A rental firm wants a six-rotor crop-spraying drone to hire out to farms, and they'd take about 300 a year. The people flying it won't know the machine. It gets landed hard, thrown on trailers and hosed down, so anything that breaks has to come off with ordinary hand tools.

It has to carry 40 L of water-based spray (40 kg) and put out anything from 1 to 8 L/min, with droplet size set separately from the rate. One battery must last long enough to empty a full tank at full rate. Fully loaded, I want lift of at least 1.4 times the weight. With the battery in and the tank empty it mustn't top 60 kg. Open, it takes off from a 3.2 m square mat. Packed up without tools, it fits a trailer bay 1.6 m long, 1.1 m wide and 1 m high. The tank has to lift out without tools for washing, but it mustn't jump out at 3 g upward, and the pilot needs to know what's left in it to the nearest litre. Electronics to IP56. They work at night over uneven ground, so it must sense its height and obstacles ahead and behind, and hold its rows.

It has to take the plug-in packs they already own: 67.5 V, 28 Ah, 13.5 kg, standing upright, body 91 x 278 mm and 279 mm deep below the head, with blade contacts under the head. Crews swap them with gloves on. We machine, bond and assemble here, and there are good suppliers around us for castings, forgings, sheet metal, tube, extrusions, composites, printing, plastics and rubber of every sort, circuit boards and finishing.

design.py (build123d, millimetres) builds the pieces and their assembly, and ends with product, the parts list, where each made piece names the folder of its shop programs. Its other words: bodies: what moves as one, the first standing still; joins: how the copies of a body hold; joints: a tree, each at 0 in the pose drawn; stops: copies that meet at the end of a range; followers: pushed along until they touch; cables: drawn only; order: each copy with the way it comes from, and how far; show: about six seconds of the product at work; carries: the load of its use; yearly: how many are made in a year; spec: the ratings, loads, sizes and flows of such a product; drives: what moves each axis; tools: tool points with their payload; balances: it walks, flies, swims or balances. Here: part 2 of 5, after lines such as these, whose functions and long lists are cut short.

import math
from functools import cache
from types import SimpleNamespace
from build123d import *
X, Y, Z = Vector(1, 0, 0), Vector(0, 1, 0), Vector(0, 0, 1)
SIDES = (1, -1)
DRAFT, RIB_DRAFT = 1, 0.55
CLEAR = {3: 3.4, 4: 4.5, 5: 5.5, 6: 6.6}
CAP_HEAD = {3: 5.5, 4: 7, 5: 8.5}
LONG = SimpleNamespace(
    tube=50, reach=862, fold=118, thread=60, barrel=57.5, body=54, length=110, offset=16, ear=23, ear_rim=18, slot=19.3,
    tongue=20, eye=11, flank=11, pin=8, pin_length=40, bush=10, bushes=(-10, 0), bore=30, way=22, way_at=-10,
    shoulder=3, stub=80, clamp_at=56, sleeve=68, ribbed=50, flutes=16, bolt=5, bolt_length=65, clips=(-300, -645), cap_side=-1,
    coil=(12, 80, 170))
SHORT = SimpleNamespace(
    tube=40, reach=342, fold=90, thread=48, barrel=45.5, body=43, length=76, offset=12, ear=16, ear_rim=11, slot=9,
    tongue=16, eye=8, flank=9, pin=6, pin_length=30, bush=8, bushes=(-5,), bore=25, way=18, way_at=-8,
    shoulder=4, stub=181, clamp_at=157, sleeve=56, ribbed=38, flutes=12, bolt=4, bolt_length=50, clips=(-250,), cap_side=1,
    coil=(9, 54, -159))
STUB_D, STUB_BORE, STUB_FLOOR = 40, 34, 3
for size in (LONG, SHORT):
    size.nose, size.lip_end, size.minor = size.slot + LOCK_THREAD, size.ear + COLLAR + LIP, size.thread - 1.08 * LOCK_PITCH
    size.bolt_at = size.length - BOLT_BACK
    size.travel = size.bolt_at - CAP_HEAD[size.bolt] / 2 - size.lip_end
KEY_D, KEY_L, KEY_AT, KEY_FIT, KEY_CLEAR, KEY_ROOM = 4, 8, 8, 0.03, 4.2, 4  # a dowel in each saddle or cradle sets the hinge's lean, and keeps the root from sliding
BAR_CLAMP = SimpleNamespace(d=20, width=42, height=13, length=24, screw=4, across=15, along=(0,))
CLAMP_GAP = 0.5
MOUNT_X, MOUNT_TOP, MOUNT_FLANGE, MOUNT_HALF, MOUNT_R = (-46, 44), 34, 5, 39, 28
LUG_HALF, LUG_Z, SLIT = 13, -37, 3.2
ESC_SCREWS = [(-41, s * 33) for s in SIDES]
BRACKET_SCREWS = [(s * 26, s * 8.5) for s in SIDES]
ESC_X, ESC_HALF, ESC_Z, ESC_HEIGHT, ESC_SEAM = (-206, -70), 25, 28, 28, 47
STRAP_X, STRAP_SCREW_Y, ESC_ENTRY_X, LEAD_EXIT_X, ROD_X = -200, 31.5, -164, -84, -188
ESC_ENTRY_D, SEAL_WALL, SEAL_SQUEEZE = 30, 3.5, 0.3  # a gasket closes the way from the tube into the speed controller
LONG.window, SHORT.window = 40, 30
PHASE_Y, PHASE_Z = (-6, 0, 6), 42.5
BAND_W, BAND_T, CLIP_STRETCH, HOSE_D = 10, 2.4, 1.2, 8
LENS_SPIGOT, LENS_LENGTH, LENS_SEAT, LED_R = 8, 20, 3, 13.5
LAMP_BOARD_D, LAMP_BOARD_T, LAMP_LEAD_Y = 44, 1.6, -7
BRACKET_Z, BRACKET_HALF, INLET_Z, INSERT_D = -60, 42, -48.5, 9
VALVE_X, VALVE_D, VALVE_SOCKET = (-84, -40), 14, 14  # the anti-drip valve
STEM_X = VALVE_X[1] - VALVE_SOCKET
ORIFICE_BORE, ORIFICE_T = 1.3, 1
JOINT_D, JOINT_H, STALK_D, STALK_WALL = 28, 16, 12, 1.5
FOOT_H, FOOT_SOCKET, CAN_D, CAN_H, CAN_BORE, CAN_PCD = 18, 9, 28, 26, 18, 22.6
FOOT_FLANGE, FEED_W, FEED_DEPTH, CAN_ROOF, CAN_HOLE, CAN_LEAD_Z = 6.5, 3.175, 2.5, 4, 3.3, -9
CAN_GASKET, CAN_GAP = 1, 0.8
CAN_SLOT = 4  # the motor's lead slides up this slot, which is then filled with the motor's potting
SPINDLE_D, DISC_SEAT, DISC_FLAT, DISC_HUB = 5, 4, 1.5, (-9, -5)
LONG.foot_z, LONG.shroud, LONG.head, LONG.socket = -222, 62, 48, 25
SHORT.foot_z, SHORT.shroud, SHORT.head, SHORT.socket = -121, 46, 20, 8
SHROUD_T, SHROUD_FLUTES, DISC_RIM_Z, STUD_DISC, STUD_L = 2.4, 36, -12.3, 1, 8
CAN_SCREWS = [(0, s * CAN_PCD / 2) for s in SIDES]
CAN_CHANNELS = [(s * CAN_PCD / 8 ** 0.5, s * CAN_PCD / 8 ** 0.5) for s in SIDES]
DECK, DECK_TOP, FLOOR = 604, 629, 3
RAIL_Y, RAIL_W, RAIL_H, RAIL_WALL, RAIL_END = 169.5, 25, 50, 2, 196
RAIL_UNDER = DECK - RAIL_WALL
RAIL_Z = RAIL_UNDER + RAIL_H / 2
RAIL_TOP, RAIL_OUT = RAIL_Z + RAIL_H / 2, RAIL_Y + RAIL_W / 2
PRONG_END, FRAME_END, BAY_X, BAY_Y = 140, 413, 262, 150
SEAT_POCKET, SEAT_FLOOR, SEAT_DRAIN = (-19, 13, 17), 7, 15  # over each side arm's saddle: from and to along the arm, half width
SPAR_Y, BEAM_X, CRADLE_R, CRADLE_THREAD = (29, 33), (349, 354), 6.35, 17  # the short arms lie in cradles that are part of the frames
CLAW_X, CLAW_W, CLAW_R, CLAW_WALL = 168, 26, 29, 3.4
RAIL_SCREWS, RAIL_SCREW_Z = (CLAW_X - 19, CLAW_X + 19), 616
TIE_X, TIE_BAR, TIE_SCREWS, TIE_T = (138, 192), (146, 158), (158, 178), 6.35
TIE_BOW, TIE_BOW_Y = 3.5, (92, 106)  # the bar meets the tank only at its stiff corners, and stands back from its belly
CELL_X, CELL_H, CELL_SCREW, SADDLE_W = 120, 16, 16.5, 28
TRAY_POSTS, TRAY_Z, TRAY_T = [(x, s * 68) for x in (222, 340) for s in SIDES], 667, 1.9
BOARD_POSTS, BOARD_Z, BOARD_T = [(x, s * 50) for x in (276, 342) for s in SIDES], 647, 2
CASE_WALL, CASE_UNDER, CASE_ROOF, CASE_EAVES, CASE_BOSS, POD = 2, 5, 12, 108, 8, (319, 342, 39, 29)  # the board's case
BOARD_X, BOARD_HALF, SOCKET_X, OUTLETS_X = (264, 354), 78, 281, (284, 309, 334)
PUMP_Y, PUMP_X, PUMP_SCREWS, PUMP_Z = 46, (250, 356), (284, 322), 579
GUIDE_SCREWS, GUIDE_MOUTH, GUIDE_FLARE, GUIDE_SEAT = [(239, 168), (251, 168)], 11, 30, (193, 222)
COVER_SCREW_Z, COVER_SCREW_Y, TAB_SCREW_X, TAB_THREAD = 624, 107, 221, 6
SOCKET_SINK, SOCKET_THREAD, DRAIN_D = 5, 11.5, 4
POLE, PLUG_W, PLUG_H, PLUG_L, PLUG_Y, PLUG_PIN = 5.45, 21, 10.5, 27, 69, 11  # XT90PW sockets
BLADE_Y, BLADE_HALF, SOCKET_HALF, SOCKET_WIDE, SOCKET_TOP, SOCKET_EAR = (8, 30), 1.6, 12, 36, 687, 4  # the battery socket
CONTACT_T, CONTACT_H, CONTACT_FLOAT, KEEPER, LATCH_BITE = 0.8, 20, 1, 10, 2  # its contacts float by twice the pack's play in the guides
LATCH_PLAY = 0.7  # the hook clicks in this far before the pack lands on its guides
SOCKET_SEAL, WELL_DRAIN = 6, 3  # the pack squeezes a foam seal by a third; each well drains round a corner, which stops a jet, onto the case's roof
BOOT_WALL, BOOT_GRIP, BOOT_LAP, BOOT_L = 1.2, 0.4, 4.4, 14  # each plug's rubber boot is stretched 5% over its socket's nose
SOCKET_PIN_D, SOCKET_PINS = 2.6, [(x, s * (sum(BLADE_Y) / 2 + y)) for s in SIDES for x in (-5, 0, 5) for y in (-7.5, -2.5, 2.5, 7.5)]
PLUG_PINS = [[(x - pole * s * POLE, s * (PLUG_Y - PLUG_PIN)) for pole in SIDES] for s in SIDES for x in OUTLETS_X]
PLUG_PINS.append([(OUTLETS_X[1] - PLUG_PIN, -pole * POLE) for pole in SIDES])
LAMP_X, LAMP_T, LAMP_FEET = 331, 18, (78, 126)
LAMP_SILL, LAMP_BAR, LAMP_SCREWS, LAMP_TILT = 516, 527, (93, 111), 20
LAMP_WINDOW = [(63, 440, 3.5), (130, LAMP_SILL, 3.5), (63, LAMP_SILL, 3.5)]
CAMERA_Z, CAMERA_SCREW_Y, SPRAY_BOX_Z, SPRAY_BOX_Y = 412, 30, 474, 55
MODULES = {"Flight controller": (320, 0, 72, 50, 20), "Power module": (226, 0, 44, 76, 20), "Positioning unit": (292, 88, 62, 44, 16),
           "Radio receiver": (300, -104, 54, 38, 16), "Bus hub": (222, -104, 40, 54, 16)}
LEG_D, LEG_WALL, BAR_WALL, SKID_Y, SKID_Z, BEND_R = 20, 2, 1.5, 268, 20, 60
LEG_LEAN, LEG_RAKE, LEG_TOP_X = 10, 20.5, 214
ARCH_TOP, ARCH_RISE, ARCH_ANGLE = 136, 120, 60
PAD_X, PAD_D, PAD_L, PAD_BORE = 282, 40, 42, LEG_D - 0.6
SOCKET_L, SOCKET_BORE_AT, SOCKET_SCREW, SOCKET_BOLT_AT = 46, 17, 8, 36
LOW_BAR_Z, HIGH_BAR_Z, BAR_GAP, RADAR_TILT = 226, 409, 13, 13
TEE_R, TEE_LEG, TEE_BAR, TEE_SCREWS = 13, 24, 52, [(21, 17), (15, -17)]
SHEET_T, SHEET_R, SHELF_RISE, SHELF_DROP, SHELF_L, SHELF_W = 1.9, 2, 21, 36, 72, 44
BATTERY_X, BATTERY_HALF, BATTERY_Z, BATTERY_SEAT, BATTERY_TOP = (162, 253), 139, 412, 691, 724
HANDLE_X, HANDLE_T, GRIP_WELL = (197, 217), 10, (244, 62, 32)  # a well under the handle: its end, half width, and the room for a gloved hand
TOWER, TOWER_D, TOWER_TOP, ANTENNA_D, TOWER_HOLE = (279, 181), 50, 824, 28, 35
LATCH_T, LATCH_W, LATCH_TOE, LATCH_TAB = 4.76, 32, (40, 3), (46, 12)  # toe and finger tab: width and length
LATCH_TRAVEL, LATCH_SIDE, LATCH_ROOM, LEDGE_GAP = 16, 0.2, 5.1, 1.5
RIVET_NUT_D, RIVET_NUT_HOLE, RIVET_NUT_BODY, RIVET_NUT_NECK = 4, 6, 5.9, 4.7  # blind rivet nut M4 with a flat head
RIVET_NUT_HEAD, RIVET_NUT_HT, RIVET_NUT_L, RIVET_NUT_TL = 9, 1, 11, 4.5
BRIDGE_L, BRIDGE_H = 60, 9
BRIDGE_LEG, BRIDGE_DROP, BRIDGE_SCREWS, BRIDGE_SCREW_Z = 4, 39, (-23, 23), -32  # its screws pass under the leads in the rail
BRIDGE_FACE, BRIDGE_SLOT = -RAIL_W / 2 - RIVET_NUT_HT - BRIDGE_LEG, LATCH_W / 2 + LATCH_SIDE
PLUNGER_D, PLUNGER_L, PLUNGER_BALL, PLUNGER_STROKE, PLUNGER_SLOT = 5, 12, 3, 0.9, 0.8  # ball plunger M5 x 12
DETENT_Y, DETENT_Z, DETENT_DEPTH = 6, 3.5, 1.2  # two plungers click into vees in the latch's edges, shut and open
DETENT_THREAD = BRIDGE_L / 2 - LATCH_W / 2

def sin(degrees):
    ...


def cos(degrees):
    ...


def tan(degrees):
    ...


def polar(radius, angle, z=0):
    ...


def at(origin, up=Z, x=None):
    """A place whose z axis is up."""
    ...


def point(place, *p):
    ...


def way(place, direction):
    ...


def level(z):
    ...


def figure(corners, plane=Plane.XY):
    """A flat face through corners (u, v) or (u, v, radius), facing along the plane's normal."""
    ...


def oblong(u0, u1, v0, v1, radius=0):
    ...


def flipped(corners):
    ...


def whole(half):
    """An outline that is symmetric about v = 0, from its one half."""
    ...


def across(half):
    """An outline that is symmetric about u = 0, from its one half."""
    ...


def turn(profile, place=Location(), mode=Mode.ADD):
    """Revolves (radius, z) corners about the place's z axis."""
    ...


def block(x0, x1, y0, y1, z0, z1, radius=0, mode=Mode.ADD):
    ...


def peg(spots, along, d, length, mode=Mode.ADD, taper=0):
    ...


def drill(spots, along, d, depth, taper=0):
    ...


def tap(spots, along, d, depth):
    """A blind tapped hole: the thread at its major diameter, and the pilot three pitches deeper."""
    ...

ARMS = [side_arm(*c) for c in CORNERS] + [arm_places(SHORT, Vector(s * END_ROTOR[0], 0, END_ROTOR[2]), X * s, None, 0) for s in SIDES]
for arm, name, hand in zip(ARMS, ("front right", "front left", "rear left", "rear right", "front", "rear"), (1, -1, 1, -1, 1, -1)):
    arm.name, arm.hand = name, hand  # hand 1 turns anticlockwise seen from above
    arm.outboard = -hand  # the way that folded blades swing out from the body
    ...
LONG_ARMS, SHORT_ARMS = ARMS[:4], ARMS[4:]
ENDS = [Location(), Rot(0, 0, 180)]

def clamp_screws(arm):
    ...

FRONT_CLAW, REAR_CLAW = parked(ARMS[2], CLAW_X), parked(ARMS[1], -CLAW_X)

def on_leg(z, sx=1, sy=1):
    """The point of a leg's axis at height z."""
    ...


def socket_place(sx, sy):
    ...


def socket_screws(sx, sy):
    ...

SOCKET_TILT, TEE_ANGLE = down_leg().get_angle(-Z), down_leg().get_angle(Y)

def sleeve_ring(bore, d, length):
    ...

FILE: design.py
def make_speed_controller():
    (x0, x1), top = ESC_X, ESC_Z + ESC_HEIGHT
    with BuildPart() as case:
        extrude(figure(across([(ESC_HALF, ESC_Z), (ESC_HALF, top - 6), (ESC_HALF - 5, top)]), Plane.YZ.offset(x0)), x1 - x0)
        extrude(figure(oblong(x0 + 6, x0 + 50, -19, 19, 3), level(top)), 10, taper=14)  # terminal cover
        with Locations((x1 - 43, 0, top)), GridLocations(7, 7, 11, 5):
            Box(3.5, 3.5, 4.5, align=(Align.CENTER, Align.CENTER, Align.MIN))  # pin fins
        for s in SIDES:
            block(x0, x1, s * (ESC_HALF - 0.6), s * ESC_HALF, ESC_SEAM, ESC_SEAM + 1, mode=Mode.SUBTRACT)  # the lid's seam
        block(STRAP_X - 5, STRAP_X + 5, -STRAP_SCREW_Y - 4, STRAP_SCREW_Y + 4, ESC_Z, ESC_Z + 6, 3)
        for x, y in ESC_SCREWS:
            s = math.copysign(1, y)
            extrude(figure([(x1 - 6, s * 14), (x1 - 6, s * ESC_HALF), (x - 6, y + s * 4, 3), (x + 4, y + s * 4, 3), (x + 4, y - s * 2, 2), (x - 8, y - s * 8),
                            (x1 + 6, s * 14)], level(MOUNT_TOP)), 4)
        block(x0 + 3, x1 - 3, -20, 20, ESC_Z + 2, top - 3, mode=Mode.SUBTRACT)
        drill([(ESC_ENTRY_X, 0, ESC_Z)], Z, ESC_ENTRY_D, 2)
        drill([(x1, y, PHASE_Z) for y in PHASE_Y], -X, 4.6, 3)
        drill([(x, y, MOUNT_TOP) for x, y in ESC_SCREWS], Z, 3, 4)
        drill([(STRAP_X, s * STRAP_SCREW_Y, ESC_Z) for s in SIDES], Z, 3, 6)
    return case.part


def make_controller_board():
    (x0, x1), top = ESC_X, ESC_Z + ESC_HEIGHT - 3
    with BuildPart() as board:
        block(x0 + 5, x1 - 5, -19, 19, top - 4, top - 2.4)
        with Locations((x1 - 44, 0, top - 1.2)), GridLocations(11, 20, 6, 2):
            Box(9, 11, 2.4)  # the bridge's transistors, against the finned lid
        peg([(x1 - 74, y, top - 10) for y in (-12, 0, 12)], X, 11, 36)
        block(x1 - 74, x1 - 38, -14, 14, top - 7, top - 4)
        block(x1 - 18, x1 - 10, -10, 10, PHASE_Z - 2.5, top - 4)  # phase terminals
    return board.part


def make_lamp_lens():
    """A shoulder inside its spigot seats the lamp board."""
    r, wall, face = LONG.tube / 2, 2, LENS_LENGTH - 2
    with BuildPart() as lens:
        turn([(r - wall, -LENS_SPIGOT), (r - 0.15, -LENS_SPIGOT), (r - 0.05, 0), (r - 0.6, 10), (r - 5, face), (0, face), (0, face - wall),
              (r - 6.3, face - wall), (r - 3.8, 9), (r - 3.6, -LENS_SEAT), (r - wall - 0.1, -LENS_SEAT)])
        peg([polar(LED_R, 45 * k, face) for k in range(8)] + [(0, 0, face)], Z, 9.5, 2, taper=35)
    return lens.part


def make_lamp_board():
    with BuildPart() as board:
        peg([(0, 0, 0)], Z, LAMP_BOARD_D, LAMP_BOARD_T)
    return board.part


# ---------------------------------------------------------------- atomisers

def bracket_cores():
    """The inlet passage, and the seat under it for the rubber joint's insert."""
    ledge = BRACKET_Z + STUD_L
    with BuildPart() as inlet:
        peg([(STEM_X, 0, INLET_Z)], X, 4.6, -STEM_X, taper=0.5)
    with BuildPart() as outlet:
        turn([(0, BRACKET_Z), (INSERT_D / 2, BRACKET_Z), (INSERT_D / 2, ledge), (4.1, ledge), (3.9, LUG_Z - 3), (0, LUG_Z - 3)])
    return inlet.part, outlet.part


def make_nozzle_bracket():
    under, stem = LUG_Z - 3, HOSE_D / 2
    with BuildPart() as bracket:
        extrude(figure(oblong(-BRACKET_HALF, BRACKET_HALF, under, LUG_Z), Plane.XZ), LUG_HALF, both=True, taper=0.55)
        extrude(figure(across([(JOINT_D / 2, BRACKET_Z + 1), (BRACKET_HALF - 4, under - 2), (BRACKET_HALF - 4, under + 1)]), Plane.XZ), 1.4, both=True)
        for x in (-17, 17):
            extrude(figure(oblong(x - 1.3, x + 1.3, BRACKET_Z + 2, under + 1), Plane.XZ), 7, both=True, taper=DRAFT)
        turn([(0, BRACKET_Z), (JOINT_D / 2 + 5, BRACKET_Z), (JOINT_D / 2 + 5, BRACKET_Z + 2.6), (7.8, BRACKET_Z + 3.2), (7.4, under + 1), (0, under + 1)])
        turn([(0, 0), (3.4, 0), (stem, 0.6), (stem, 8), (stem - 0.3, 8.2), (stem - 0.3, 10), (stem, 11), (stem, -STEM_X), (0, -STEM_X)],
             at((STEM_X, 0, INLET_Z), X))  # stem for an 8 mm push-in fitting, with a groove for its collet
        for core in bracket_cores():
            add(core, mode=Mode.SUBTRACT)
        drill([(x, y, LUG_Z) for x, y in BRACKET_SCREWS], -Z, CLEAR[4], 3.5)
    return bracket.part


def make_drip_valve():
    length, seat = VALVE_X[1] - VALVE_X[0], STEM_X - ORIFICE_T - VALVE_X[0]
    with BuildPart() as valve:
        turn([(HOSE_D / 2, 0), (VALVE_D / 2 - 1, 0), (VALVE_D / 2, 3), (VALVE_D / 2, length - 3), (VALVE_D / 2 - 1, length), (HOSE_D / 2, length),
              (HOSE_D / 2, seat), (2.5, seat), (2.5, VALVE_SOCKET), (HOSE_D / 2, VALVE_SOCKET)])
    return valve.part


def make_rubber_joint():
    r, top, bottom = JOINT_D / 2, -STUD_DISC, STUD_DISC - JOINT_H
    with BuildPart() as joint:
        turn([(2, top), (r, top), (r, top - 3), (r - 3, -JOINT_H / 2), (r, bottom + 3), (r, bottom), (2, bottom)])
    return joint.part


def make_joint_stud():
    with BuildPart() as stud:
        turn([(2, STUD_L), (3.4, STUD_L), (4, STUD_L - 0.6), (4, 0), (JOINT_D / 2, 0), (JOINT_D / 2, -STUD_DISC), (2, -STUD_DISC)])
    return stud.part


def stalk_head(h):
    bore, floor = STALK_D / 2 + 0.05, h.socket - h.head
    with BuildPart() as head:
        turn([(4, 0), (15, 0), (15, -4), (8, -5), (8, 0.5 - h.head), (7.5, -h.head), (bore, -h.head), (bore, floor), (3.4, floor), (3.4, -10), (4, -10)])
    return head.part


def make_stalk_head():
    return stalk_head(LONG)


def make_short_stalk_head():
    return stalk_head(SHORT)


def stalk_length(h):
    return BRACKET_Z - JOINT_H - h.head + h.socket - (h.foot_z + CAN_GAP + FOOT_H - FOOT_SOCKET)


def make_long_stalk():
    return sleeve_ring(STALK_D - 2 * STALK_WALL, STALK_D, stalk_length(LONG))


def make_short_stalk():
    return sleeve_ring(STALK_D - 2 * STALK_WALL, STALK_D, stalk_length(SHORT))


def make_stalk_foot():
    bore, r = STALK_D / 2 + 0.05, CAN_D / 2
    with BuildPart() as foot:
        turn([(2.5, 0), (r + 0.5, 0), (r + 0.5, FOOT_FLANGE), (9, FOOT_FLANGE), (7.2, FOOT_H), (bore, FOOT_H), (bore, FOOT_H - FOOT_SOCKET),
              (2.5, FOOT_H - FOOT_SOCKET)])
        with BuildSketch():
            SlotCenterToCenter(CAN_PCD, FEED_W, rotation=45)  # feeds the two channels
        extrude(amount=FEED_DEPTH, mode=Mode.SUBTRACT)
        drill([(x, y, 0) for x, y in CAN_SCREWS], Z, 3, FOOT_FLANGE)
    return foot.part


def make_can_gasket():
    with BuildPart() as gasket:
        peg([(0, 0, 0)], Z, CAN_D + 1, CAN_GASKET)
        drill([(x, y, 0) for x, y in CAN_SCREWS + CAN_CHANNELS], Z, CAN_HOLE, CAN_GASKET)
    return gasket.part


def make_atomiser_can():
    with BuildPart() as can:
        turn([(0, 0), (CAN_D / 2, 0), (CAN_D / 2, -CAN_H), (CAN_BORE / 2 + 0.05, -CAN_H), (CAN_BORE / 2 + 0.05, -CAN_ROOF), (0, -CAN_ROOF)])
        drill([(x, y, 0) for x, y in CAN_SCREWS], -Z, CAN_HOLE, CAN_H)
        drill([(x, y, 0) for x, y in CAN_CHANNELS], -Z, CAN_HOLE, CAN_H)  # liquid channels
        with BuildSketch(Plane.YZ):
            SlotCenterPoint((0, -CAN_H), (0, CAN_LEAD_Z), CAN_SLOT)
        extrude(amount=-CAN_D, mode=Mode.SUBTRACT)
    return can.part


def make_atomiser_motor():
    with BuildPart() as motor:
        turn([(0, -CAN_ROOF), (CAN_BORE / 2, -CAN_ROOF), (CAN_BORE / 2, 2 - CAN_H), (SPINDLE_D / 2 + 0.05, 2 - CAN_H), (SPINDLE_D / 2 + 0.05, -21), (4.2, -21),
              (4.2, -7), (0, -7)])
    return motor.part


def make_atomiser_rotor():
    low, high = (z - CAN_H for z in DISC_HUB)
    with BuildPart() as rotor:  # the disc sits on a flat, between a shoulder and a lock nut
        turn([(0, -7.05), (4, -7.05), (4, -20.95), (SPINDLE_D / 2, -20.95), (SPINDLE_D / 2, high), (DISC_SEAT / 2, high), (DISC_SEAT / 2, low + 0.3),
              (1.5, low + 0.3), (1.5, low - 5), (0, low - 5)])
        block(DISC_FLAT, DISC_SEAT, -DISC_SEAT, DISC_SEAT, low, high, mode=Mode.SUBTRACT)
    return rotor.part


def atomiser_shroud(h):
    r, flat, eye = h.shroud / 2, CAN_D / 2 + 2, SPINDLE_D / 2 + 0.6
    with BuildPart() as shroud:
        turn([(eye, 0), (flat, 0), (r - 1, -3.5, 2), (r, -7), (r, -8), (r - 2, -8), (r - 2.8, -5.4), (flat - 0.3, -SHROUD_T), (eye, -SHROUD_T)])
        drill([(x, y, 0) for x, y in CAN_SCREWS + CAN_CHANNELS], -Z, CLEAR[3], SHROUD_T)
        drill([polar(r + 0.2, (k + 0.5) * 360 / SHROUD_FLUTES, -8) for k in range(SHROUD_FLUTES)], Z, 2, 8, taper=-DRAFT)
    return shroud.part


def make_large_shroud():
    return atomiser_shroud(LONG)


def make_small_shroud():
    return atomiser_shroud(SHORT)


def spray_disc(h):
    r, bore, (low, high) = h.shroud / 2 - 4, DISC_SEAT / 2 + 0.1, DISC_HUB
    with BuildPart() as disc:
        turn([(0, high), (6.2, high), (6.6, -12), (r - 8, -12), (r - 4, -10.5), (r, -10.5), (r, DISC_RIM_Z), (r - 3.6, DISC_RIM_Z), (r - 7.6, -14), (4.7, -14),
              (4.5, low), (0, low)])
        with Locations((0, 0, -10.5)), PolarLocations(r - 1.6, 24):
            Box(2.6, 1.6, 2.4, align=(Align.CENTER, Align.CENTER, Align.MIN))  # teeth break the film into drops
        with BuildSketch(level(low)):
            Circle(bore)
            add(figure(oblong(DISC_FLAT + 0.1, DISC_SEAT, -DISC_SEAT, DISC_SEAT)), mode=Mode.SUBTRACT)
        extrude(amount=high - low, mode=Mode.SUBTRACT)
    return disc.part


def make_large_disc():
    return spray_disc(LONG)


def make_small_disc():
    return spray_disc(SHORT)


# ---------------------------------------------------------------- frame

def make_side_rail():
    with BuildPart() as rail:
        with BuildSketch(Plane.YZ):
            Rectangle(RAIL_W, RAIL_H)
            Rectangle(RAIL_W - 2 * RAIL_WALL, RAIL_H - 2 * RAIL_WALL, mode=Mode.SUBTRACT)
        extrude(amount=RAIL_END, both=True)
        drill([(s * x, RAIL_W / 2, RAIL_SCREW_Z - RAIL_Z) for s in SIDES for x in RAIL_SCREWS], -Y, CLEAR[5], RAIL_WALL)
        drill([(s * x, 0, -RAIL_H / 2) for s in SIDES for x in TIE_SCREWS], Z, CLEAR[6], RAIL_WALL)
        drill([(x, -RAIL_W / 2, RAIL_H / 2 + BRIDGE_SCREW_Z) for x in BRIDGE_SCREWS], Y, RIVET_NUT_HOLE, RAIL_WALL)
    return rail.part


def make_rail_tie():
    """Its feet draw the frame's prongs down on the rails' floors; its bar keeps the tank from sliding, and the rear one carries the battery guides."""
    (back, front), (face, heel), (near, far), ledge = TIE_X, TIE_BAR, TIE_BOW_Y, BATTERY_HALF + 1
    with BuildPart() as tie:
        extrude(figure(whole([(heel + TIE_BOW, near), (heel, far), (heel, ledge, 1), (front, ledge, 4), (front, RAIL_OUT, 4), (back, RAIL_OUT, 4),
                              (back, RAIL_OUT - RAIL_W, 2), (face, RAIL_OUT - RAIL_W, 4), (face, far), (face + TIE_BOW, near)])), TIE_T)
        drill([(x, s * RAIL_Y, 0) for x in TIE_SCREWS for s in SIDES], Z, CLEAR[6], TIE_T)
    return tie.part


def frame_outline(front):
    inner, outer = RAIL_Y - RAIL_W / 2 + RAIL_WALL + 0.1, RAIL_OUT - RAIL_WALL - 0.1
    back = [] if front else [(RAIL_END + 7, BAY_Y), (BAY_X, BAY_Y, 7)]
    return whole([(FRAME_END, 137, 4), (283, 210, 4), (266, 210, 4), (240, RAIL_OUT, 7), (RAIL_END + 8, RAIL_OUT), (RAIL_END, outer), (PRONG_END + 2, outer),
                  (PRONG_END, outer - 2), (PRONG_END, inner + 2), (PRONG_END + 2, inner), (RAIL_END + 7, inner, 7)] + back)


def frame_pockets(front):
    """The pockets between the ribs. The prongs' roots stay solid, and so does the short arm's cradle, whose moment two spars and
    the beam behind it take to the side arms' seats."""
    r, (inner, outer), (back, face), rear = 7, SPAR_Y, BEAM_X, 265 if front else 267
    pockets = [oblong(rear, 308, 84, outer, r), oblong(311, back, 84, outer, r), [(face, outer, r), (410, outer, r), (410, 135, r), (face, 166, r)],
               [(312, 87, r), (back, 87, r), (back, 166, r), (332, 176, r), (312, 146, r)]]
    if front:
        pockets += [oblong(207, 262, outer, 147, r)]
    return [side for p in pockets for side in (p, flipped(p))] + [oblong(207 if front else rear, back - 3, -inner, inner, r)]

def frame_drains(front):
    """One in the first corner of each pocket."""
    return [(x + 8, y + math.copysign(8, far - y), DECK) for (x, y, _), _, (_, far, _), *_ in frame_pockets(front)]


def seat_pockets(front):
    """The pockets over the side arms' saddles, each with its drain through the frame's edge; the front ones leave room for the masts."""
    (back, face, half), pockets = SEAT_POCKET, []
    for arm in ARMS[:2]:
        middle, out = arm.clamp.position, way(arm.clamp, X)
        floor, ahead = Plane((middle.X, middle.Y, DECK + SEAT_FLOOR), x_dir=out), -math.copysign(1, middle.Y)
        outline = oblong(back, face, *sorted((ahead * half, ahead * (-1 if front else -half))), 7)
        pockets.append((figure(outline, floor), point(floor.location, face + 12, ahead * (half - 9), DRAIN_D / 2 + 0.5), -out))
    return pockets


def frame_keys(front):
    """Room for the ends of the saddles' dowels."""
    spots = [(ENDS[not front] * arm.key).position for arm in LONG_ARMS]
    return [(p.X, p.Y, DECK) for p in spots if p.X > 0]


FRAME_WINDOW = oblong(265, 308, 87, 143, 7)
CRADLE = at(point(ARMS[4].hinge, 0, 0, -SHORT.stub - 0.5), X)
CRADLE_KEY = (ARMS[4].key.position.X, 0, DECK)


def end_frame(front):
    floor, r = DECK + FLOOR, STUB_D / 2
    with BuildPart() as frame:
        extrude(figure(frame_outline(front), level(DECK)), DECK_TOP - DECK)
        extrude([figure(p, level(floor)) for p in frame_pockets(front)], DECK_TOP - floor, mode=Mode.SUBTRACT)
        extrude([figure(side, level(DECK)) for side in (FRAME_WINDOW, flipped(FRAME_WINDOW))], DECK_TOP - DECK, mode=Mode.SUBTRACT)
        for pocket, drain, inward in seat_pockets(front):
            extrude(pocket, DECK_TOP - DECK, mode=Mode.SUBTRACT)
            drill([drain], inward, DRAIN_D, SEAT_DRAIN)
        turn([(0, -CRADLE_R), (r, -CRADLE_R, CRADLE_R), (r, SHORT.stub), (0, SHORT.stub)], CRADLE, Mode.SUBTRACT)
        tap([(p.X, p.Y, DECK_TOP) for p in clamp_screws(ARMS[4])], -Z, 5, CRADLE_THREAD)
        drill([CRADLE_KEY], Z, KEY_D - KEY_FIT, DECK_TOP - DECK)
        drill([(p.X, p.Y, DECK) for arm in ARMS[:2] for p in clamp_screws(arm)], Z, CLEAR[5], DECK_TOP - DECK)
        for spot in frame_keys(front):
            turn([(0, 0), (KEY_CLEAR / 2, 0), (KEY_CLEAR / 2, KEY_ROOM), (0, KEY_ROOM + KEY_CLEAR / 2 / tan(59))], Pos(spot), Mode.SUBTRACT)
        drill(frame_drains(front), Z, DRAIN_D, FLOOR)
        for s in SIDES:
            drill(socket_screws(1, s), Z, CLEAR[5], DECK_TOP - DECK)
            drill([(p.X, p.Y, DECK_TOP) for p in socket_screws(1, s)], -Z, CAP_HEAD[5] + 0.5, SOCKET_SINK)
            tap([(TAB_SCREW_X, s * RAIL_OUT, COVER_SCREW_Z)], Y * -s, 3, TAB_THREAD)
            drill([(x, s * RAIL_OUT, RAIL_SCREW_Z) for x in RAIL_SCREWS], Y * -s, 5, RAIL_W)
            tap([(x, s * RAIL_Y, DECK) for x in TIE_SCREWS], Z, 6, 14)
        drill([(FRAME_END, s * COVER_SCREW_Y, COVER_SCREW_Z) for s in SIDES], -X, 3, 4)
        if front:
            drill([(x, y, DECK) for x, y in TRAY_POSTS], Z, CLEAR[4], FLOOR)
            drill([(x, s * PUMP_Y, DECK) for x in PUMP_SCREWS for s in SIDES], Z, CLEAR[4], FLOOR)
            drill([(LAMP_X, s * y, DECK) for y in LAMP_FEET for s in SIDES], Z, CLEAR[4], FLOOR)
            tap([(TOWER[0], s * TOWER[1], DECK_TOP) for s in SIDES], -Z, 6, 10)
        else:
            drill([(x, y, DECK) for x, y in BOARD_POSTS], Z, CLEAR[3], FLOOR)
            tap([(x, s * y, DECK_TOP) for x, y in GUIDE_SCREWS for s in SIDES], -Z, 4, 9)
    return frame.part


def make_front_frame():
    return end_frame(True)


def make_rear_frame():
    return end_frame(False)


def claw_stem(centre):
    """The stem from the rail to the jaw, seen along the rail: (outward, height)."""
    (y, z), wall = centre, RAIL_OUT + 1
    if z > DECK:
        return [(wall, RAIL_Z - RAIL_H / 2 + 1), (y - 8, z - CLAW_R - 1), (y - 8, z + CLAW_R + 1), (wall, RAIL_TOP - 1)]
    return [(wall, DECK + 1), (y - CLAW_R - 1, z - 8), (y, z), (y - 8, z + CLAW_R + 1), (y - 40, z + 48), (wall + 14, RAIL_TOP - 10), (wall, RAIL_TOP - 1)]


def claw_pockets(centre):
    """A hanging claw's stem has two rows of two pockets, open outward."""
    (y, z), mouth = centre, Plane.YZ.offset(centre[0] + 10)
    back = [(0, RAIL_TOP), (RAIL_OUT + 4.2, RAIL_TOP), (RAIL_OUT + 4.2, DECK + 1), (y - CLAW_R + 2.2, z - 8), (0, z - 8)]
    with BuildPart() as pockets:
        for low, high in ((z + CLAW_R + CLAW_WALL + 0.2, DECK + 2), (DECK + 3.2, RAIL_TOP - 3)):
            extrude([figure(oblong(low, high, *sorted((s * 0.6, s * (CLAW_W / 2 - 2)))), mouth) for s in SIDES], RAIL_OUT - y - 10, taper=0.6)
        extrude(figure(back), CLAW_W, both=True, mode=Mode.SUBTRACT)
    return pockets.part


def parking_claw(centre):
    """z along the rail, x outward, y up."""
    (y, z), half = centre, CLAW_W / 2
    stem = figure(claw_stem(centre))
    with BuildPart() as claw:
        extrude(stem, half, both=True, taper=0.6)
        hollow = Face(stem.outer_wire().offset_2d(-2.8, Kind.INTERSECTION))
        if z < DECK:  # pockets in its sides keep the wall even beside the jaw
            hollow = hollow.split(Plane((0, z + CLAW_R + 1, 0), z_dir=Y), Keep.BOTTOM)
            add(claw_pockets(centre), mode=Mode.SUBTRACT)
        for s in SIDES:
            extrude(Pos(0, 0, s * 1.4) * hollow, half, dir=Z * s, taper=-0.6, mode=Mode.SUBTRACT)
            peg([(y, z, 0)], Z * s, 2 * (CLAW_R + CLAW_WALL), half, taper=DRAFT)
        for s in SIDES:
            drill([(y, z, 0)], Z * s, 2 * CLAW_R, half + 1, taper=-0.8)
        extrude(figure(oblong(y + 11, y + 60, z - 50, z + 50)), half + 1, both=True, taper=-0.6, mode=Mode.SUBTRACT)
        extrude(figure(oblong(RAIL_OUT, RAIL_OUT + 4, RAIL_Z - RAIL_H / 2, RAIL_TOP)), 25, both=True, taper=0.55)
        drill([(RAIL_OUT - 1, RAIL_SCREW_Z, x - CLAW_X) for x in RAIL_SCREWS], X, CLEAR[5], 6)
    return claw.part


def make_front_claw():
    return parking_claw(FRONT_CLAW)


def make_rear_claw():
    return parking_claw(REAR_CLAW)


def liner_section():
    with BuildSketch() as section:
        Circle(CLAW_R)
        Circle(CLAW_R - 3, mode=Mode.SUBTRACT)
        with Locations(*[polar(CLAW_R - 2.1, s * 75) for s in SIDES]):
            Circle(2)  # the arm squeezes past these beads, which then keep it
        add(figure(oblong(10, 60, -50, 50)), mode=Mode.SUBTRACT)
    return section.sketch


def make_claw_liner():
    with BuildPart() as liner:
        extrude(liner_section(), CLAW_W / 2 - 3, both=True)
    return liner.part


def saddle_section():
    """A stirrup round the rail, y up from the rail's top."""
    inner, outer = RAIL_W / 2 + 0.1, CELL_SCREW + 4
    return figure(across([(inner + 4, -RAIL_H - 4, 4), (inner + 4, -22), (outer, -18), (outer, -CLAMP_GAP), (inner, -CLAMP_GAP), (inner, -RAIL_H)]))


def make_cell_saddle():
    with BuildPart() as saddle:
        extrude(saddle_section(), SADDLE_W / 2, both=True)
        tap([(s * CELL_SCREW, -CLAMP_GAP, 0) for s in SIDES], -Y, 4, 11)
    return saddle.part


def make_load_cell():
    with BuildPart() as cell:
        block(-17, 17, -CELL_SCREW - 4.5, CELL_SCREW + 4.5, 0, 7, 3)
        block(-17, 17, -11, 11, 7, CELL_H - 2, 3)
        peg([(0, 0, CELL_H - 2)], Z, 18, 2)
        drill([(0, s * CELL_SCREW, 0) for s in SIDES], Z, CLEAR[4], 7)
    return cell.part


def bridge_section():
    """An angle that lies on the rail and hangs down its inner side; its bevel leads the tank in."""
    back, out = BRIDGE_FACE + BRIDGE_LEG, RAIL_W / 2
    return figure([(BRIDGE_FACE, -BRIDGE_DROP, 1), (back, -BRIDGE_DROP, 1), (back, 0, 0.8), (out, 0, 0.4), (out, BRIDGE_H, 1.5), (BRIDGE_FACE + 1.5, BRIDGE_H, 1),
                   (BRIDGE_FACE, BRIDGE_H - 2, 1)])


def make_latch_bridge():
    """It spans the latch, and its two legs take the tank's pull to the rail."""
    with BuildPart() as bridge:
        extrude(Plane.YZ.location * bridge_section(), BRIDGE_L / 2, both=True)
        drill([(x, BRIDGE_FACE, BRIDGE_SCREW_Z) for x in BRIDGE_SCREWS], Y, CLEAR[RIVET_NUT_D], BRIDGE_LEG)
        for s in SIDES:
            tap([(s * BRIDGE_L / 2, DETENT_Y, DETENT_Z)], X * -s, PLUNGER_D, DETENT_THREAD)
        block(-BRIDGE_SLOT, BRIDGE_SLOT, BRIDGE_FACE, RAIL_W / 2, -BRIDGE_DROP, LATCH_ROOM, mode=Mode.SUBTRACT)
    return bridge.part


def make_tank_latch():
    """Shut, its tab meets the bridge's outer face; open, its toe meets the inner one."""
    (toe, toe_length), (tab, tab_length), edge, out = LATCH_TOE, LATCH_TAB, LATCH_W / 2, RAIL_W / 2
    heel = BRIDGE_FACE - LATCH_TRAVEL
    vees = [corner for y in (DETENT_Y - LATCH_TRAVEL, DETENT_Y) for corner in ((edge, y - DETENT_DEPTH), (edge - DETENT_DEPTH, y), (edge, y + DETENT_DEPTH))]
    with BuildPart() as latch:
        extrude(figure(across([(toe / 2, heel - toe_length, 1), (toe / 2, heel, 1), (edge, heel), *vees, (edge, out), (edge + 3, out, 1),
                               (tab / 2, out + tab_length, 2)])), LATCH_T)
    return latch.part


def make_latch_plunger():
    r, bore, lip = PLUNGER_D / 2, PLUNGER_BALL / 2 + 0.05, 0.2
    with BuildPart() as plunger:  # its spring is left out
        turn([(0, -PLUNGER_L), (r - 0.4, -PLUNGER_L), (r, 0.4 - PLUNGER_L), (r, -0.4), (r - 0.4, 0), (bore - 0.08, 0), (bore - 0.08, -lip), (bore, -lip),
              (bore, -0.6 * PLUNGER_L), (0, -0.6 * PLUNGER_L)])
        block(-r, r, -PLUNGER_SLOT / 2, PLUNGER_SLOT / 2, -PLUNGER_L, 0.9 - PLUNGER_L, mode=Mode.SUBTRACT)
    return plunger.part


def make_latch_ball():
    with BuildPart() as ball:
        Sphere(PLUNGER_BALL / 2)
    return ball.part


def make_rivet_nut():
    bore, neck, body, head, end = RIVET_NUT_D / 2, RIVET_NUT_NECK / 2, RIVET_NUT_BODY / 2, RIVET_NUT_HEAD / 2, RIVET_NUT_HT - RIVET_NUT_L
    with BuildPart() as nut:  # its knurl, and the collar that its neck folds to, are left out
        turn([(neck, RIVET_NUT_HT), (head, RIVET_NUT_HT), (head, 0), (body, 0), (body, end + 0.4), (body - 0.4, end), (bore, end), (bore, end + RIVET_NUT_TL),
              (neck, end + RIVET_NUT_TL)])
    return nut.part


def battery_guide(side):
    """It stands on the frame and on the rear tie, and its ribs lean on the side of the bay."""
    x0, x1, y, wall, lean = BATTERY_X[0] - 0.5, BATTERY_X[1] + 0.5, BATTERY_HALF + 0.5, 3, BAY_Y - 0.3
    rib = [(y + 1, RAIL_UNDER), (lean, RAIL_UNDER), (lean, DECK_TOP + 1), (BAY_Y + 4, DECK_TOP + 1), (y + 1, BATTERY_SEAT - GUIDE_MOUTH)]
    throat = level(BATTERY_SEAT - GUIDE_MOUTH)
    with BuildPart() as guide:
        block(x0 - wall, x1 + wall, side * (y - 16), side * (y + wall), RAIL_UNDER, throat.origin.Z)
        extrude(figure(oblong(x0 - wall, x1 + wall, *sorted((side * (y - 16), side * (y + wall)))), throat), GUIDE_MOUTH, taper=-GUIDE_FLARE)
        block(x0, x1, 0, side * y, RAIL_UNDER, BATTERY_SEAT, mode=Mode.SUBTRACT)
        extrude(figure(oblong(x0, x1, *sorted((0, side * y))), throat), GUIDE_MOUTH, taper=-GUIDE_FLARE, mode=Mode.SUBTRACT)  # catches the pack's feet 6 aside
        extrude(figure([(side * y, throat.origin.Z), (side * y, BATTERY_SEAT), (side * (y + 8), BATTERY_SEAT), (side * (y + 1), throat.origin.Z)],
                       Plane.YZ.offset(GUIDE_SEAT[0])), GUIDE_SEAT[1] - GUIDE_SEAT[0])  # the head's seat, between the feet
        block(RAIL_END + 8, x1 + wall, side * (y + 1), side * (BAY_Y + 6), DECK_TOP, DECK_TOP + wall)
        block(GUIDE_SCREWS[0][0] - 7, x1 + wall, side * BAY_Y, side * (GUIDE_SCREWS[0][1] + 7), DECK_TOP, DECK_TOP + wall)
        for x in (x0 + 8, RAIL_END + 12, GUIDE_SCREWS[0][0] - 7, x1 - 1):
            extrude(figure([(side * u, v) for u, v in rib], Plane.YZ.offset(x)), wall)
        drill([(x, side * y, DECK_TOP) for x, y in GUIDE_SCREWS], Z, CLEAR[4], wall)
    return guide.part


def make_right_guide():
    return battery_guide(1)


def make_left_guide():
    return battery_guide(-1)


def make_avionics_tray():
    with BuildPart() as tray:
        extrude(figure(whole([(362, 56, 8), (350, 100, 8), (316, 138, 8), (200, 138, 8)])), TRAY_T)
        drill([(x, y, 0) for x, y in TRAY_POSTS], Z, CLEAR[4], TRAY_T)
        drill([p for name in MODULES for p in module_screws(name)], Z, CLEAR[3], TRAY_T)
        for s in SIDES:
            block(256, 348, s * 38, s * 56, 0, TRAY_T, 9, Mode.SUBTRACT)  # for the cables, and for the key to the pumps' screws
            drill([(LAMP_X, s * LAMP_FEET[0], 0)], Z, 8, TRAY_T)  # for the driver to the lamp frame's screws
        block(210, 246, 84, 126, 0, TRAY_T, 9, Mode.SUBTRACT)
    return tray.part


def module_screws(name):
    x, y, length, width, _ = MODULES[name]
    return [(x + s * (length / 2 - 5), y + s * (width / 2 - 5), 0) for s in SIDES]


def module(name):
    x, y, length, width, height = MODULES[name]
    with BuildPart() as case:
        block(x - length / 2, x + length / 2, y - width / 2, y + width / 2, 0, height, 4)
        chamfer(case.edges().group_by(Axis.Z)[-1], 1.5)
        with Locations((x, y, height)), GridLocations(0, 5, 1, 5):
            Box(length - 16, 2, 2, mode=Mode.SUBTRACT)
        with Locations(*[(x, y + s * width / 2, height / 2) for s in SIDES]), GridLocations(length / 4, 0, 3, 1):
            Box(8, 2, 6, mode=Mode.SUBTRACT)  # keyed sockets
        with Locations(*[(x + s * length / 2, y, height / 2) for s in SIDES]), GridLocations(0, width / 4, 1, 3):
            Box(2, 8, 6, mode=Mode.SUBTRACT)
        drill(module_screws(name), Z, 3, 7)
    return case.part


def make_distribution_board():
    with BuildPart() as board:
        extrude(figure(board_outline()), BOARD_T)
        drill([(x, y, 0) for x, y in BOARD_POSTS], Z, 3.2, BOARD_T)
        drill([(SOCKET_X + x, y, 0) for x, y in SOCKET_PINS], Z, SOCKET_PIN_D, BOARD_T)
        drill([(x, y, 0) for pair in PLUG_PINS for x, y in pair], Z, 3.8, BOARD_T)
    return board.part


def board_outline(inset=0):
    return oblong(BOARD_X[0] + inset, BOARD_X[1] - inset, inset - BOARD_HALF, BOARD_HALF - inset, 3 - inset)


def tray_outline(inset=0):
    """Notched round the socket under the board."""
    (x0, x1), notch = BOARD_X, PLUG_W / 2 + BOOT_WALL + 0.5 + inset
    return whole([(OUTLETS_X[1] - PLUG_L / 2 - 0.5 - inset, notch), (x1 - inset, notch), (x1 - inset, BOARD_HALF - inset, 3 - inset),
                  (x0 + inset, BOARD_HALF - inset, 3 - inset)])


def board_tray_form():
    with BuildPart() as form:
        extrude(figure(tray_outline()), CASE_UNDER, taper=DRAFT)
    return form.part


def make_board_tray():
    """Shuts the board's underside; drawn with its rim on z = 0 and its floor up."""
    with BuildPart() as tray:
        add(board_tray_form())
        extrude(figure(tray_outline(CASE_WALL)), CASE_UNDER - CASE_WALL, taper=DRAFT, mode=Mode.SUBTRACT)
        peg([(x, y, 0) for x, y in BOARD_POSTS], Z, CASE_BOSS - 1, CASE_UNDER - 1, taper=-DRAFT)
        drill([(x, y, 0) for x, y in BOARD_POSTS], Z, CLEAR[3], CASE_UNDER)
    return tray.part


def capacitor_pod(inset):
    x0, x1, y, top = POD
    with BuildPart() as pod:
        extrude(figure(oblong(x0 + inset, x1 - inset, inset - y, y - inset, 5 - inset), level(CASE_ROOF)), top - CASE_ROOF - inset, taper=DRAFT)
    return pod.part


def make_board_cover():
    """Shuts the board's top; its eaves keep the rain off the plugs, and its front bosses clamp the battery socket's ears."""
    roof, x, y = level(CASE_ROOF), SOCKET_HALF + 0.3, SOCKET_WIDE + 0.3
    with BuildPart() as cover:
        extrude(figure(board_outline(), roof), -CASE_ROOF, taper=DRAFT)
        extrude(figure(board_outline(CASE_WALL), roof), -CASE_ROOF, taper=-DRAFT, mode=Mode.SUBTRACT)
        extrude([figure(oblong(u - PLUG_W / 2 - 0.2, u + PLUG_W / 2 + 0.2, -CASE_EAVES, CASE_EAVES), level(PLUG_H + 0.2)) for u in OUTLETS_X], -CASE_ROOF,
                taper=-DRAFT, mode=Mode.SUBTRACT)
        extrude(figure(oblong(*BOARD_X, -CASE_EAVES, CASE_EAVES, 3), roof), CASE_WALL, taper=DRAFT)
        add(capacitor_pod(0))
        add(capacitor_pod(CASE_WALL), mode=Mode.SUBTRACT)
        extrude(figure(oblong(SOCKET_X - x - CASE_WALL, SOCKET_X + x + CASE_WALL, -y - CASE_WALL, y + CASE_WALL, 6), roof), 2 * CASE_WALL, taper=DRAFT)
        extrude(figure(oblong(SOCKET_X - x, SOCKET_X + x, -y, y, 4), roof), 2 * CASE_WALL, taper=-DRAFT, mode=Mode.SUBTRACT)
        for u, v in BOARD_POSTS:
            peg([(u, v, CASE_ROOF)], -Z, CASE_BOSS - 1, CASE_ROOF - SOCKET_EAR * (u < SOCKET_X), taper=DRAFT)
        for s in SIDES:
            drill([(u, v, CASE_ROOF) for u, v in BOARD_POSTS], Z * s, CLEAR[3], CASE_ROOF, taper=-RIB_DRAFT)
    return cover.part


def make_battery_socket():
    """Its ears are screwed to the board's front posts, which take the latch's pull."""
    height, ears = SOCKET_TOP - BOARD_Z - BOARD_T, [(x - SOCKET_X, y, 0) for x, y in BOARD_POSTS[:2]]
    (x, y, _), room, floor, bend = ears[0], BLADE_HALF + CONTACT_T + CONTACT_FLOAT, height - CONTACT_H, SOCKET_WIDE - 1.2
    with BuildPart() as socket:
        block(-SOCKET_HALF, SOCKET_HALF, -SOCKET_WIDE, SOCKET_WIDE, 0, height, 4)
        block(x - 5, x + 5, -y - 5, y + 5, 0, SOCKET_EAR, 4)
        drill(ears, Z, 3.2, SOCKET_EAR)
        block(SOCKET_HALF - LATCH_BITE - 0.6, SOCKET_HALF, -18, 18, height - KEEPER - 8, height - KEEPER, mode=Mode.SUBTRACT)  # the latch's keeper
        for s in SIDES:
            block(-room - 1, room + 1, s * (BLADE_Y[0] - CONTACT_FLOAT), s * (BLADE_Y[1] + CONTACT_FLOAT), floor, height, mode=Mode.SUBTRACT)
            block(-WELL_DRAIN / 2, WELL_DRAIN / 2, s * BLADE_Y[1], s * bend, floor, floor + WELL_DRAIN, mode=Mode.SUBTRACT)
            block(-SOCKET_HALF, WELL_DRAIN / 2, s * (bend - WELL_DRAIN + 0.5), s * bend, floor, floor + WELL_DRAIN, mode=Mode.SUBTRACT)
    return socket.part


def make_socket_seal():
    """A frame round each well."""
    x, (near, far) = BLADE_HALF + CONTACT_FLOAT, BLADE_Y
    with BuildPart() as seal:
        block(LATCH_BITE + 1 - SOCKET_HALF, SOCKET_HALF - LATCH_BITE - 1, -SOCKET_WIDE, SOCKET_WIDE, 0, SOCKET_SEAL, 3)
        for s in SIDES:
            block(-x, x, s * (near - CONTACT_FLOAT), s * (far + CONTACT_FLOAT), 0, SOCKET_SEAL, 1, Mode.SUBTRACT)
    return seal.part


def make_socket_contact():
    """A sprung fork with a flared mouth, on a braid to its pins; the braid is left out."""
    back, top = BLADE_HALF + CONTACT_T, CONTACT_H - 0.5
    with BuildPart() as contact:
        extrude(figure(across([(back, 0), (back, top - 2), (back + 1, top), (BLADE_HALF + 1, top), (BLADE_HALF, top - 2), (BLADE_HALF, CONTACT_T)]), Plane.XZ),
                (BLADE_Y[1] - BLADE_Y[0]) / 2, both=True)
    return contact.part


def socket_section(y, grow=0):
    """An XT90's outline at that place along it, its key corners chamfered."""
    half, low, high = PLUG_W / 2 + grow, -grow, PLUG_H + grow
    return figure([(-half, low), (half - 3, low), (half, low + 3), (half, high - 3), (half - 3, high), (-half, high)], Plane.XZ.offset(-y))


def make_power_socket():
    with BuildPart() as socket:  # XT90PW
        extrude(socket_section(0), PLUG_L / 2, both=True)
    return socket.part


def make_power_plug():
    """The plug with its boot, which closes on both leads; its pins are left out."""
    nose = PLUG_L / 2
    with BuildPart() as plug:
        extrude(socket_section(nose - BOOT_LAP, BOOT_WALL), BOOT_LAP + BOOT_L / 2, dir=Y)
        loft([socket_section(nose + BOOT_L / 2, BOOT_WALL), socket_section(nose + BOOT_L, -0.5)])
        extrude(socket_section(nose, -BOOT_GRIP), BOOT_LAP, dir=-Y, mode=Mode.SUBTRACT)
    return plug.part


def make_tail_plug():
    """Under the board: its boot's rim is bedded in silicone against it."""
    with BuildPart() as plug:
        add(make_power_plug())
        split(bisect_by=Plane.XY)
    return plug.part


def make_battery():
    (x0, x1), y, top = BATTERY_X, BATTERY_HALF, BATTERY_TOP
    with BuildPart() as pack:
        block(x0 + 3, x1 - 3, -y + 3, y - 3, BATTERY_Z + 12, BATTERY_SEAT, 4)
        with Locations(*[((x0 + x1) / 2, 0, z) for z in range(BATTERY_Z + 24, BATTERY_SEAT - 6, 10)]):
            Box(x1 - x0 - 3, 2 * y - 40, 4)  # cooling ribs
        for x in (x0, x1 - 24):
            for s in SIDES:
                block(x, x + 24, s * (y - 26), s * y, BATTERY_Z, BATTERY_SEAT, 5)  # corner posts and feet
        extrude(figure(whole([(304, 52, 5), (272, 66, 5), (x1 + 5, 82, 5), (x1 + 5, y + 5, 8), (x0 - 3, y + 5, 8)]), level(BATTERY_SEAT)), top - BATTERY_SEAT)
        for s in SIDES:
            for x in (x0 - 3, x1 - 21):
                block(x, x + 26, s * (y - 25), s * (y + 5), top, top + 5, 8)  # rubber corners
            block(HANDLE_X[0] - 5, HANDLE_X[1] + 5, s * 72, s * 104, top, top + HANDLE_T + 2, 3)
        end, half, room = GRIP_WELL
        block(x0 - 15, end, -half, half, top + 1 - room, top, 8, Mode.SUBTRACT)  # open toward the tank, so that it drains
        extrude(figure(oblong(*HANDLE_X, top + 1, top + 1 + HANDLE_T, 4), Plane.XZ), 74, both=True)  # handle
        block(288, 301, -18, 18, top, top + 4, 2)  # latch button
        drill([(262, y, top) for y in (-36, -22, -8, 6)], -Z, 5, 1)  # charge lamps
        drill([(262, 32, top)], -Z, 14, 1)  # power button
        for s in SIDES:
            block(SOCKET_X - BLADE_HALF, SOCKET_X + BLADE_HALF, s * (BLADE_Y[0] + 0.2), s * (BLADE_Y[1] - 0.2), SOCKET_TOP - 17, BATTERY_SEAT)  # contact blades
    return pack.part


def make_battery_latch():
    """The pack's hook, which snaps under the socket's keeper; the button on top draws it back."""
    face, under = SOCKET_X + SOCKET_HALF, SOCKET_TOP - KEEPER - LATCH_PLAY
    with BuildPart() as latch:
        hook = [(face, BATTERY_SEAT), (face, under), (face - LATCH_BITE, under), (face + 0.8, under - 5), (face + 2.4, under - 5), (face + 2.4, BATTERY_SEAT)]
        extrude(figure(hook, Plane.XZ), 16, both=True)
    return latch.part


# ---------------------------------------------------------------- landing gear

def skid_path():
    """Corners of a skid loop's centre line in its own plane, the ground run on y = 0."""
    top, run = (DECK - SKID_Z) / cos(LEG_LEAN), ARCH_TOP / 2 + BEND_R * tan(ARCH_ANGLE / 2)
    heel = LEG_TOP_X + top * tan(LEG_RAKE)
    end = (LEG_TOP_X + SOCKET_BORE_AT * sin(LEG_RAKE), top - SOCKET_BORE_AT * cos(LEG_RAKE))
    half = [end, (heel, 0), (run + ARCH_RISE / tan(ARCH_ANGLE), 0), (run, ARCH_RISE)]
    return [Vector(p) for p in across(half)]


def skid_place(side):
    return Rot(0, 0, 90 - 90 * side) * at((0, SKID_Y, SKID_Z), (0, cos(LEG_LEAN), sin(LEG_LEAN)), -X)


def make_skid_loop():
    corners = skid_path()
    with BuildPart() as loop:
        with BuildLine() as centre:
            FilletPolyline(*corners, radius=BEND_R)
        with BuildSketch(Plane(corners[0], z_dir=corners[1] - corners[0])):
            Circle(LEG_D / 2)
            Circle(LEG_D / 2 - LEG_WALL, mode=Mode.SUBTRACT)
        sweep(path=centre.wire())
        for spot, axis in skid_bolts():
            drill([spot - axis * LEG_D], axis, CLEAR[4], 2 * LEG_D)
    return loop.part


def skid_bolts():
    """Place and direction of the sockets' cross bolts, in the loop's own frame."""
    back = skid_place(1).inverse()
    return [((back * socket_place(sx, 1) * Pos(0, 0, SOCKET_BOLT_AT)).position, way(back * socket_place(sx, 1), X)) for sx in SIDES]


def make_leg_socket():
    """z down the leg; the top is mitred to lie on the frame."""
    bore, up = LEG_D / 2 + 0.05, Vector(0, sin(SOCKET_TILT), -cos(SOCKET_TILT))
    with BuildPart() as socket:
        turn([(0, -8), (15, -8), (15, 14), (13, 20), (13, SOCKET_L - 0.5), (12.5, SOCKET_L), (bore + 0.5, SOCKET_L), (bore, SOCKET_L - 0.5),
              (bore, SOCKET_BORE_AT), (0, SOCKET_BORE_AT)])
        split(bisect_by=Plane((0, 0, 0), z_dir=up), keep=Keep.BOTTOM)
        tap([(s * SOCKET_SCREW, 0, 0) for s in SIDES], -up, 5, SOCKET_THREAD)
        drill([(-15, 0, SOCKET_BOLT_AT)], X, CLEAR[4], 30)
    return socket.part


def tee_bores(hand):
    leg = polar(1, hand * TEE_ANGLE)
    with BuildPart() as bores:
        peg([leg * -30], leg, LEG_D, 60)
        peg([(0, 0, 0)], X, LEG_D, 60)
    return bores.part


def tee_half(hand):
    """Half of a tee clamp: x along the crossbar, the parting on z = 0; hand 1 has the screw heads."""
    leg = polar(1, hand * TEE_ANGLE)
    spots = [(x, hand * y, CLAMP_GAP) for x, y in TEE_SCREWS]
    with BuildPart() as tee:
        turn([(0, -TEE_LEG), (TEE_R, 0.4 - TEE_LEG), (TEE_R, TEE_LEG - 0.4), (0, TEE_LEG)], at((0, 0, 0), leg))
        turn([(0, 0), (TEE_R - 0.2, 0), (TEE_R - 0.2, TEE_BAR - 0.4), (0, TEE_BAR)], at((0, 0, 0), X))
        for x, y, z in spots:
            extrude(figure([(x, y), (x - 9, y), (x - 9, y / 2), (x, y / 2)], level(z)), 2.4)
        peg(spots, Z, 9, 3 if hand > 0 else 10.5, taper=2)
        split(bisect_by=level(CLAMP_GAP))
        add(tee_bores(hand), mode=Mode.SUBTRACT)
        drill(spots, Z, 4 if hand > 0 else 2.6, 11, taper=-RIB_DRAFT)
    return tee.part


def make_tee_cap():
    return tee_half(1)


def make_tee_body():
    return tee_half(-1)


def bar_length(z):
    return 2 * (on_leg(z).Y - BAR_GAP)

def make_low_crossbar():
    return sleeve_ring(LEG_D - 2 * BAR_WALL, LEG_D, bar_length(LOW_BAR_Z))


def make_high_crossbar():
    return sleeve_ring(LEG_D - 2 * BAR_WALL, LEG_D, bar_length(HIGH_BAR_Z))


def make_skid_pad():
    r, grip, step = PAD_D / 2, PAD_BORE / 2, PAD_L / 7
    ribs = [corner for k in range(4) for corner in ((r - 4, (2 * k - 3.5) * step), (r, (2 * k - 3.35) * step, 1.5), (r, (2 * k - 2.65) * step, 1.5),
                                                    (r - 4, (2 * k - 2.5) * step))]
    with BuildPart() as pad:
        turn([(grip, -PAD_L / 2)] + ribs + [(grip, PAD_L / 2)])
    return pad.part


def make_radar():
    """z out of the face, y up; the back lies on z = 0."""
    with BuildPart() as radar:
        extrude(figure(across([(22, -34), (38, -24, 4), (38, 32, 5)])), 19)
        chamfer(radar.edges().group_by(Axis.Z)[-1], 2)
        drill([(0, s * BAR_CLAMP.across, 0) for s in SIDES], Z, 4, 12)
    return radar.part


def shelf_line():
    """Upright leg and shelf of the ground radar's bracket, on its outer face: x toward the bar, y up the clamp."""
    back = -BAR_CLAMP.height
    heel = Vector(back, -SHELF_DROP)
    return Vector(back, SHELF_RISE), heel, heel + polar(SHELF_L, 180 - RADAR_TILT)


def shelf_screws():
    _, heel, tip = shelf_line()
    return [heel + (tip - heel).normalized() * (SHELF_L / 2 + 7 + s * BAR_CLAMP.across) for s in SIDES]


def make_radar_shelf():
    top, heel, tip = shelf_line()
    up = polar(SHEET_T, 90 - RADAR_TILT)
    nook = heel + Vector(-SHEET_T, SHEET_T / tan((90 - RADAR_TILT) / 2))
    corners = [tuple(top)[:2], (heel.X, heel.Y, SHEET_R + SHEET_T), tuple(tip)[:2], tuple(tip + up)[:2], (nook.X, nook.Y, SHEET_R), (top.X - SHEET_T, top.Y)]
    with BuildPart() as shelf:
        extrude(figure(corners), SHELF_W / 2, both=True)
        drill([(top.X, s * BAR_CLAMP.across, 0) for s in SIDES], -X, CLEAR[4], SHEET_T)
        drill(shelf_screws(), up, CLEAR[4], SHEET_T)
    return shelf.part


# ---------------------------------------------------------------- lamps, camera and spray system


def lamp_frame_outline():
    """Drawn across the body: x to the left, y up."""
    (inner, outer), r = LAMP_FEET, 3.5
    return across([(62, CAMERA_Z), (153, 520, 4), (outer + 7, 590, r), (outer + 7, DECK), (outer - 7, DECK), (outer - 7, 588), (137, LAMP_BAR, r),
                   (63, LAMP_BAR, r), (inner + 6, 578),
                   (inner + 6, DECK), (inner - 6, DECK), (inner - 6, 582, r), (49, 522), (49, CAMERA_Z + 10, 4)])


def lamp_windows():
    return [figure([(s * x, y, r) for x, y, r in LAMP_WINDOW]) for s in SIDES]


def make_lamp_frame():
    with BuildPart() as frame:
        extrude(figure(lamp_frame_outline()), LAMP_T / 2, both=True)
        extrude(lamp_windows(), LAMP_T / 2, both=True, mode=Mode.SUBTRACT)
        drill([(s * x, DECK, 0) for x in LAMP_FEET for s in SIDES], -Y, 3.3, 15)
        drill([(s * CAMERA_SCREW_Y, CAMERA_Z, 0) for s in SIDES], Y, CLEAR[4], 10)
        drill([(s * x, LAMP_SILL, 0) for x in LAMP_SCREWS for s in SIDES], Y, CLEAR[3], LAMP_BAR - LAMP_SILL)
        drill([(s * SPRAY_BOX_Y, SPRAY_BOX_Z, -LAMP_T / 2) for s in SIDES], Z, CLEAR[3], LAMP_T)
    return frame.part
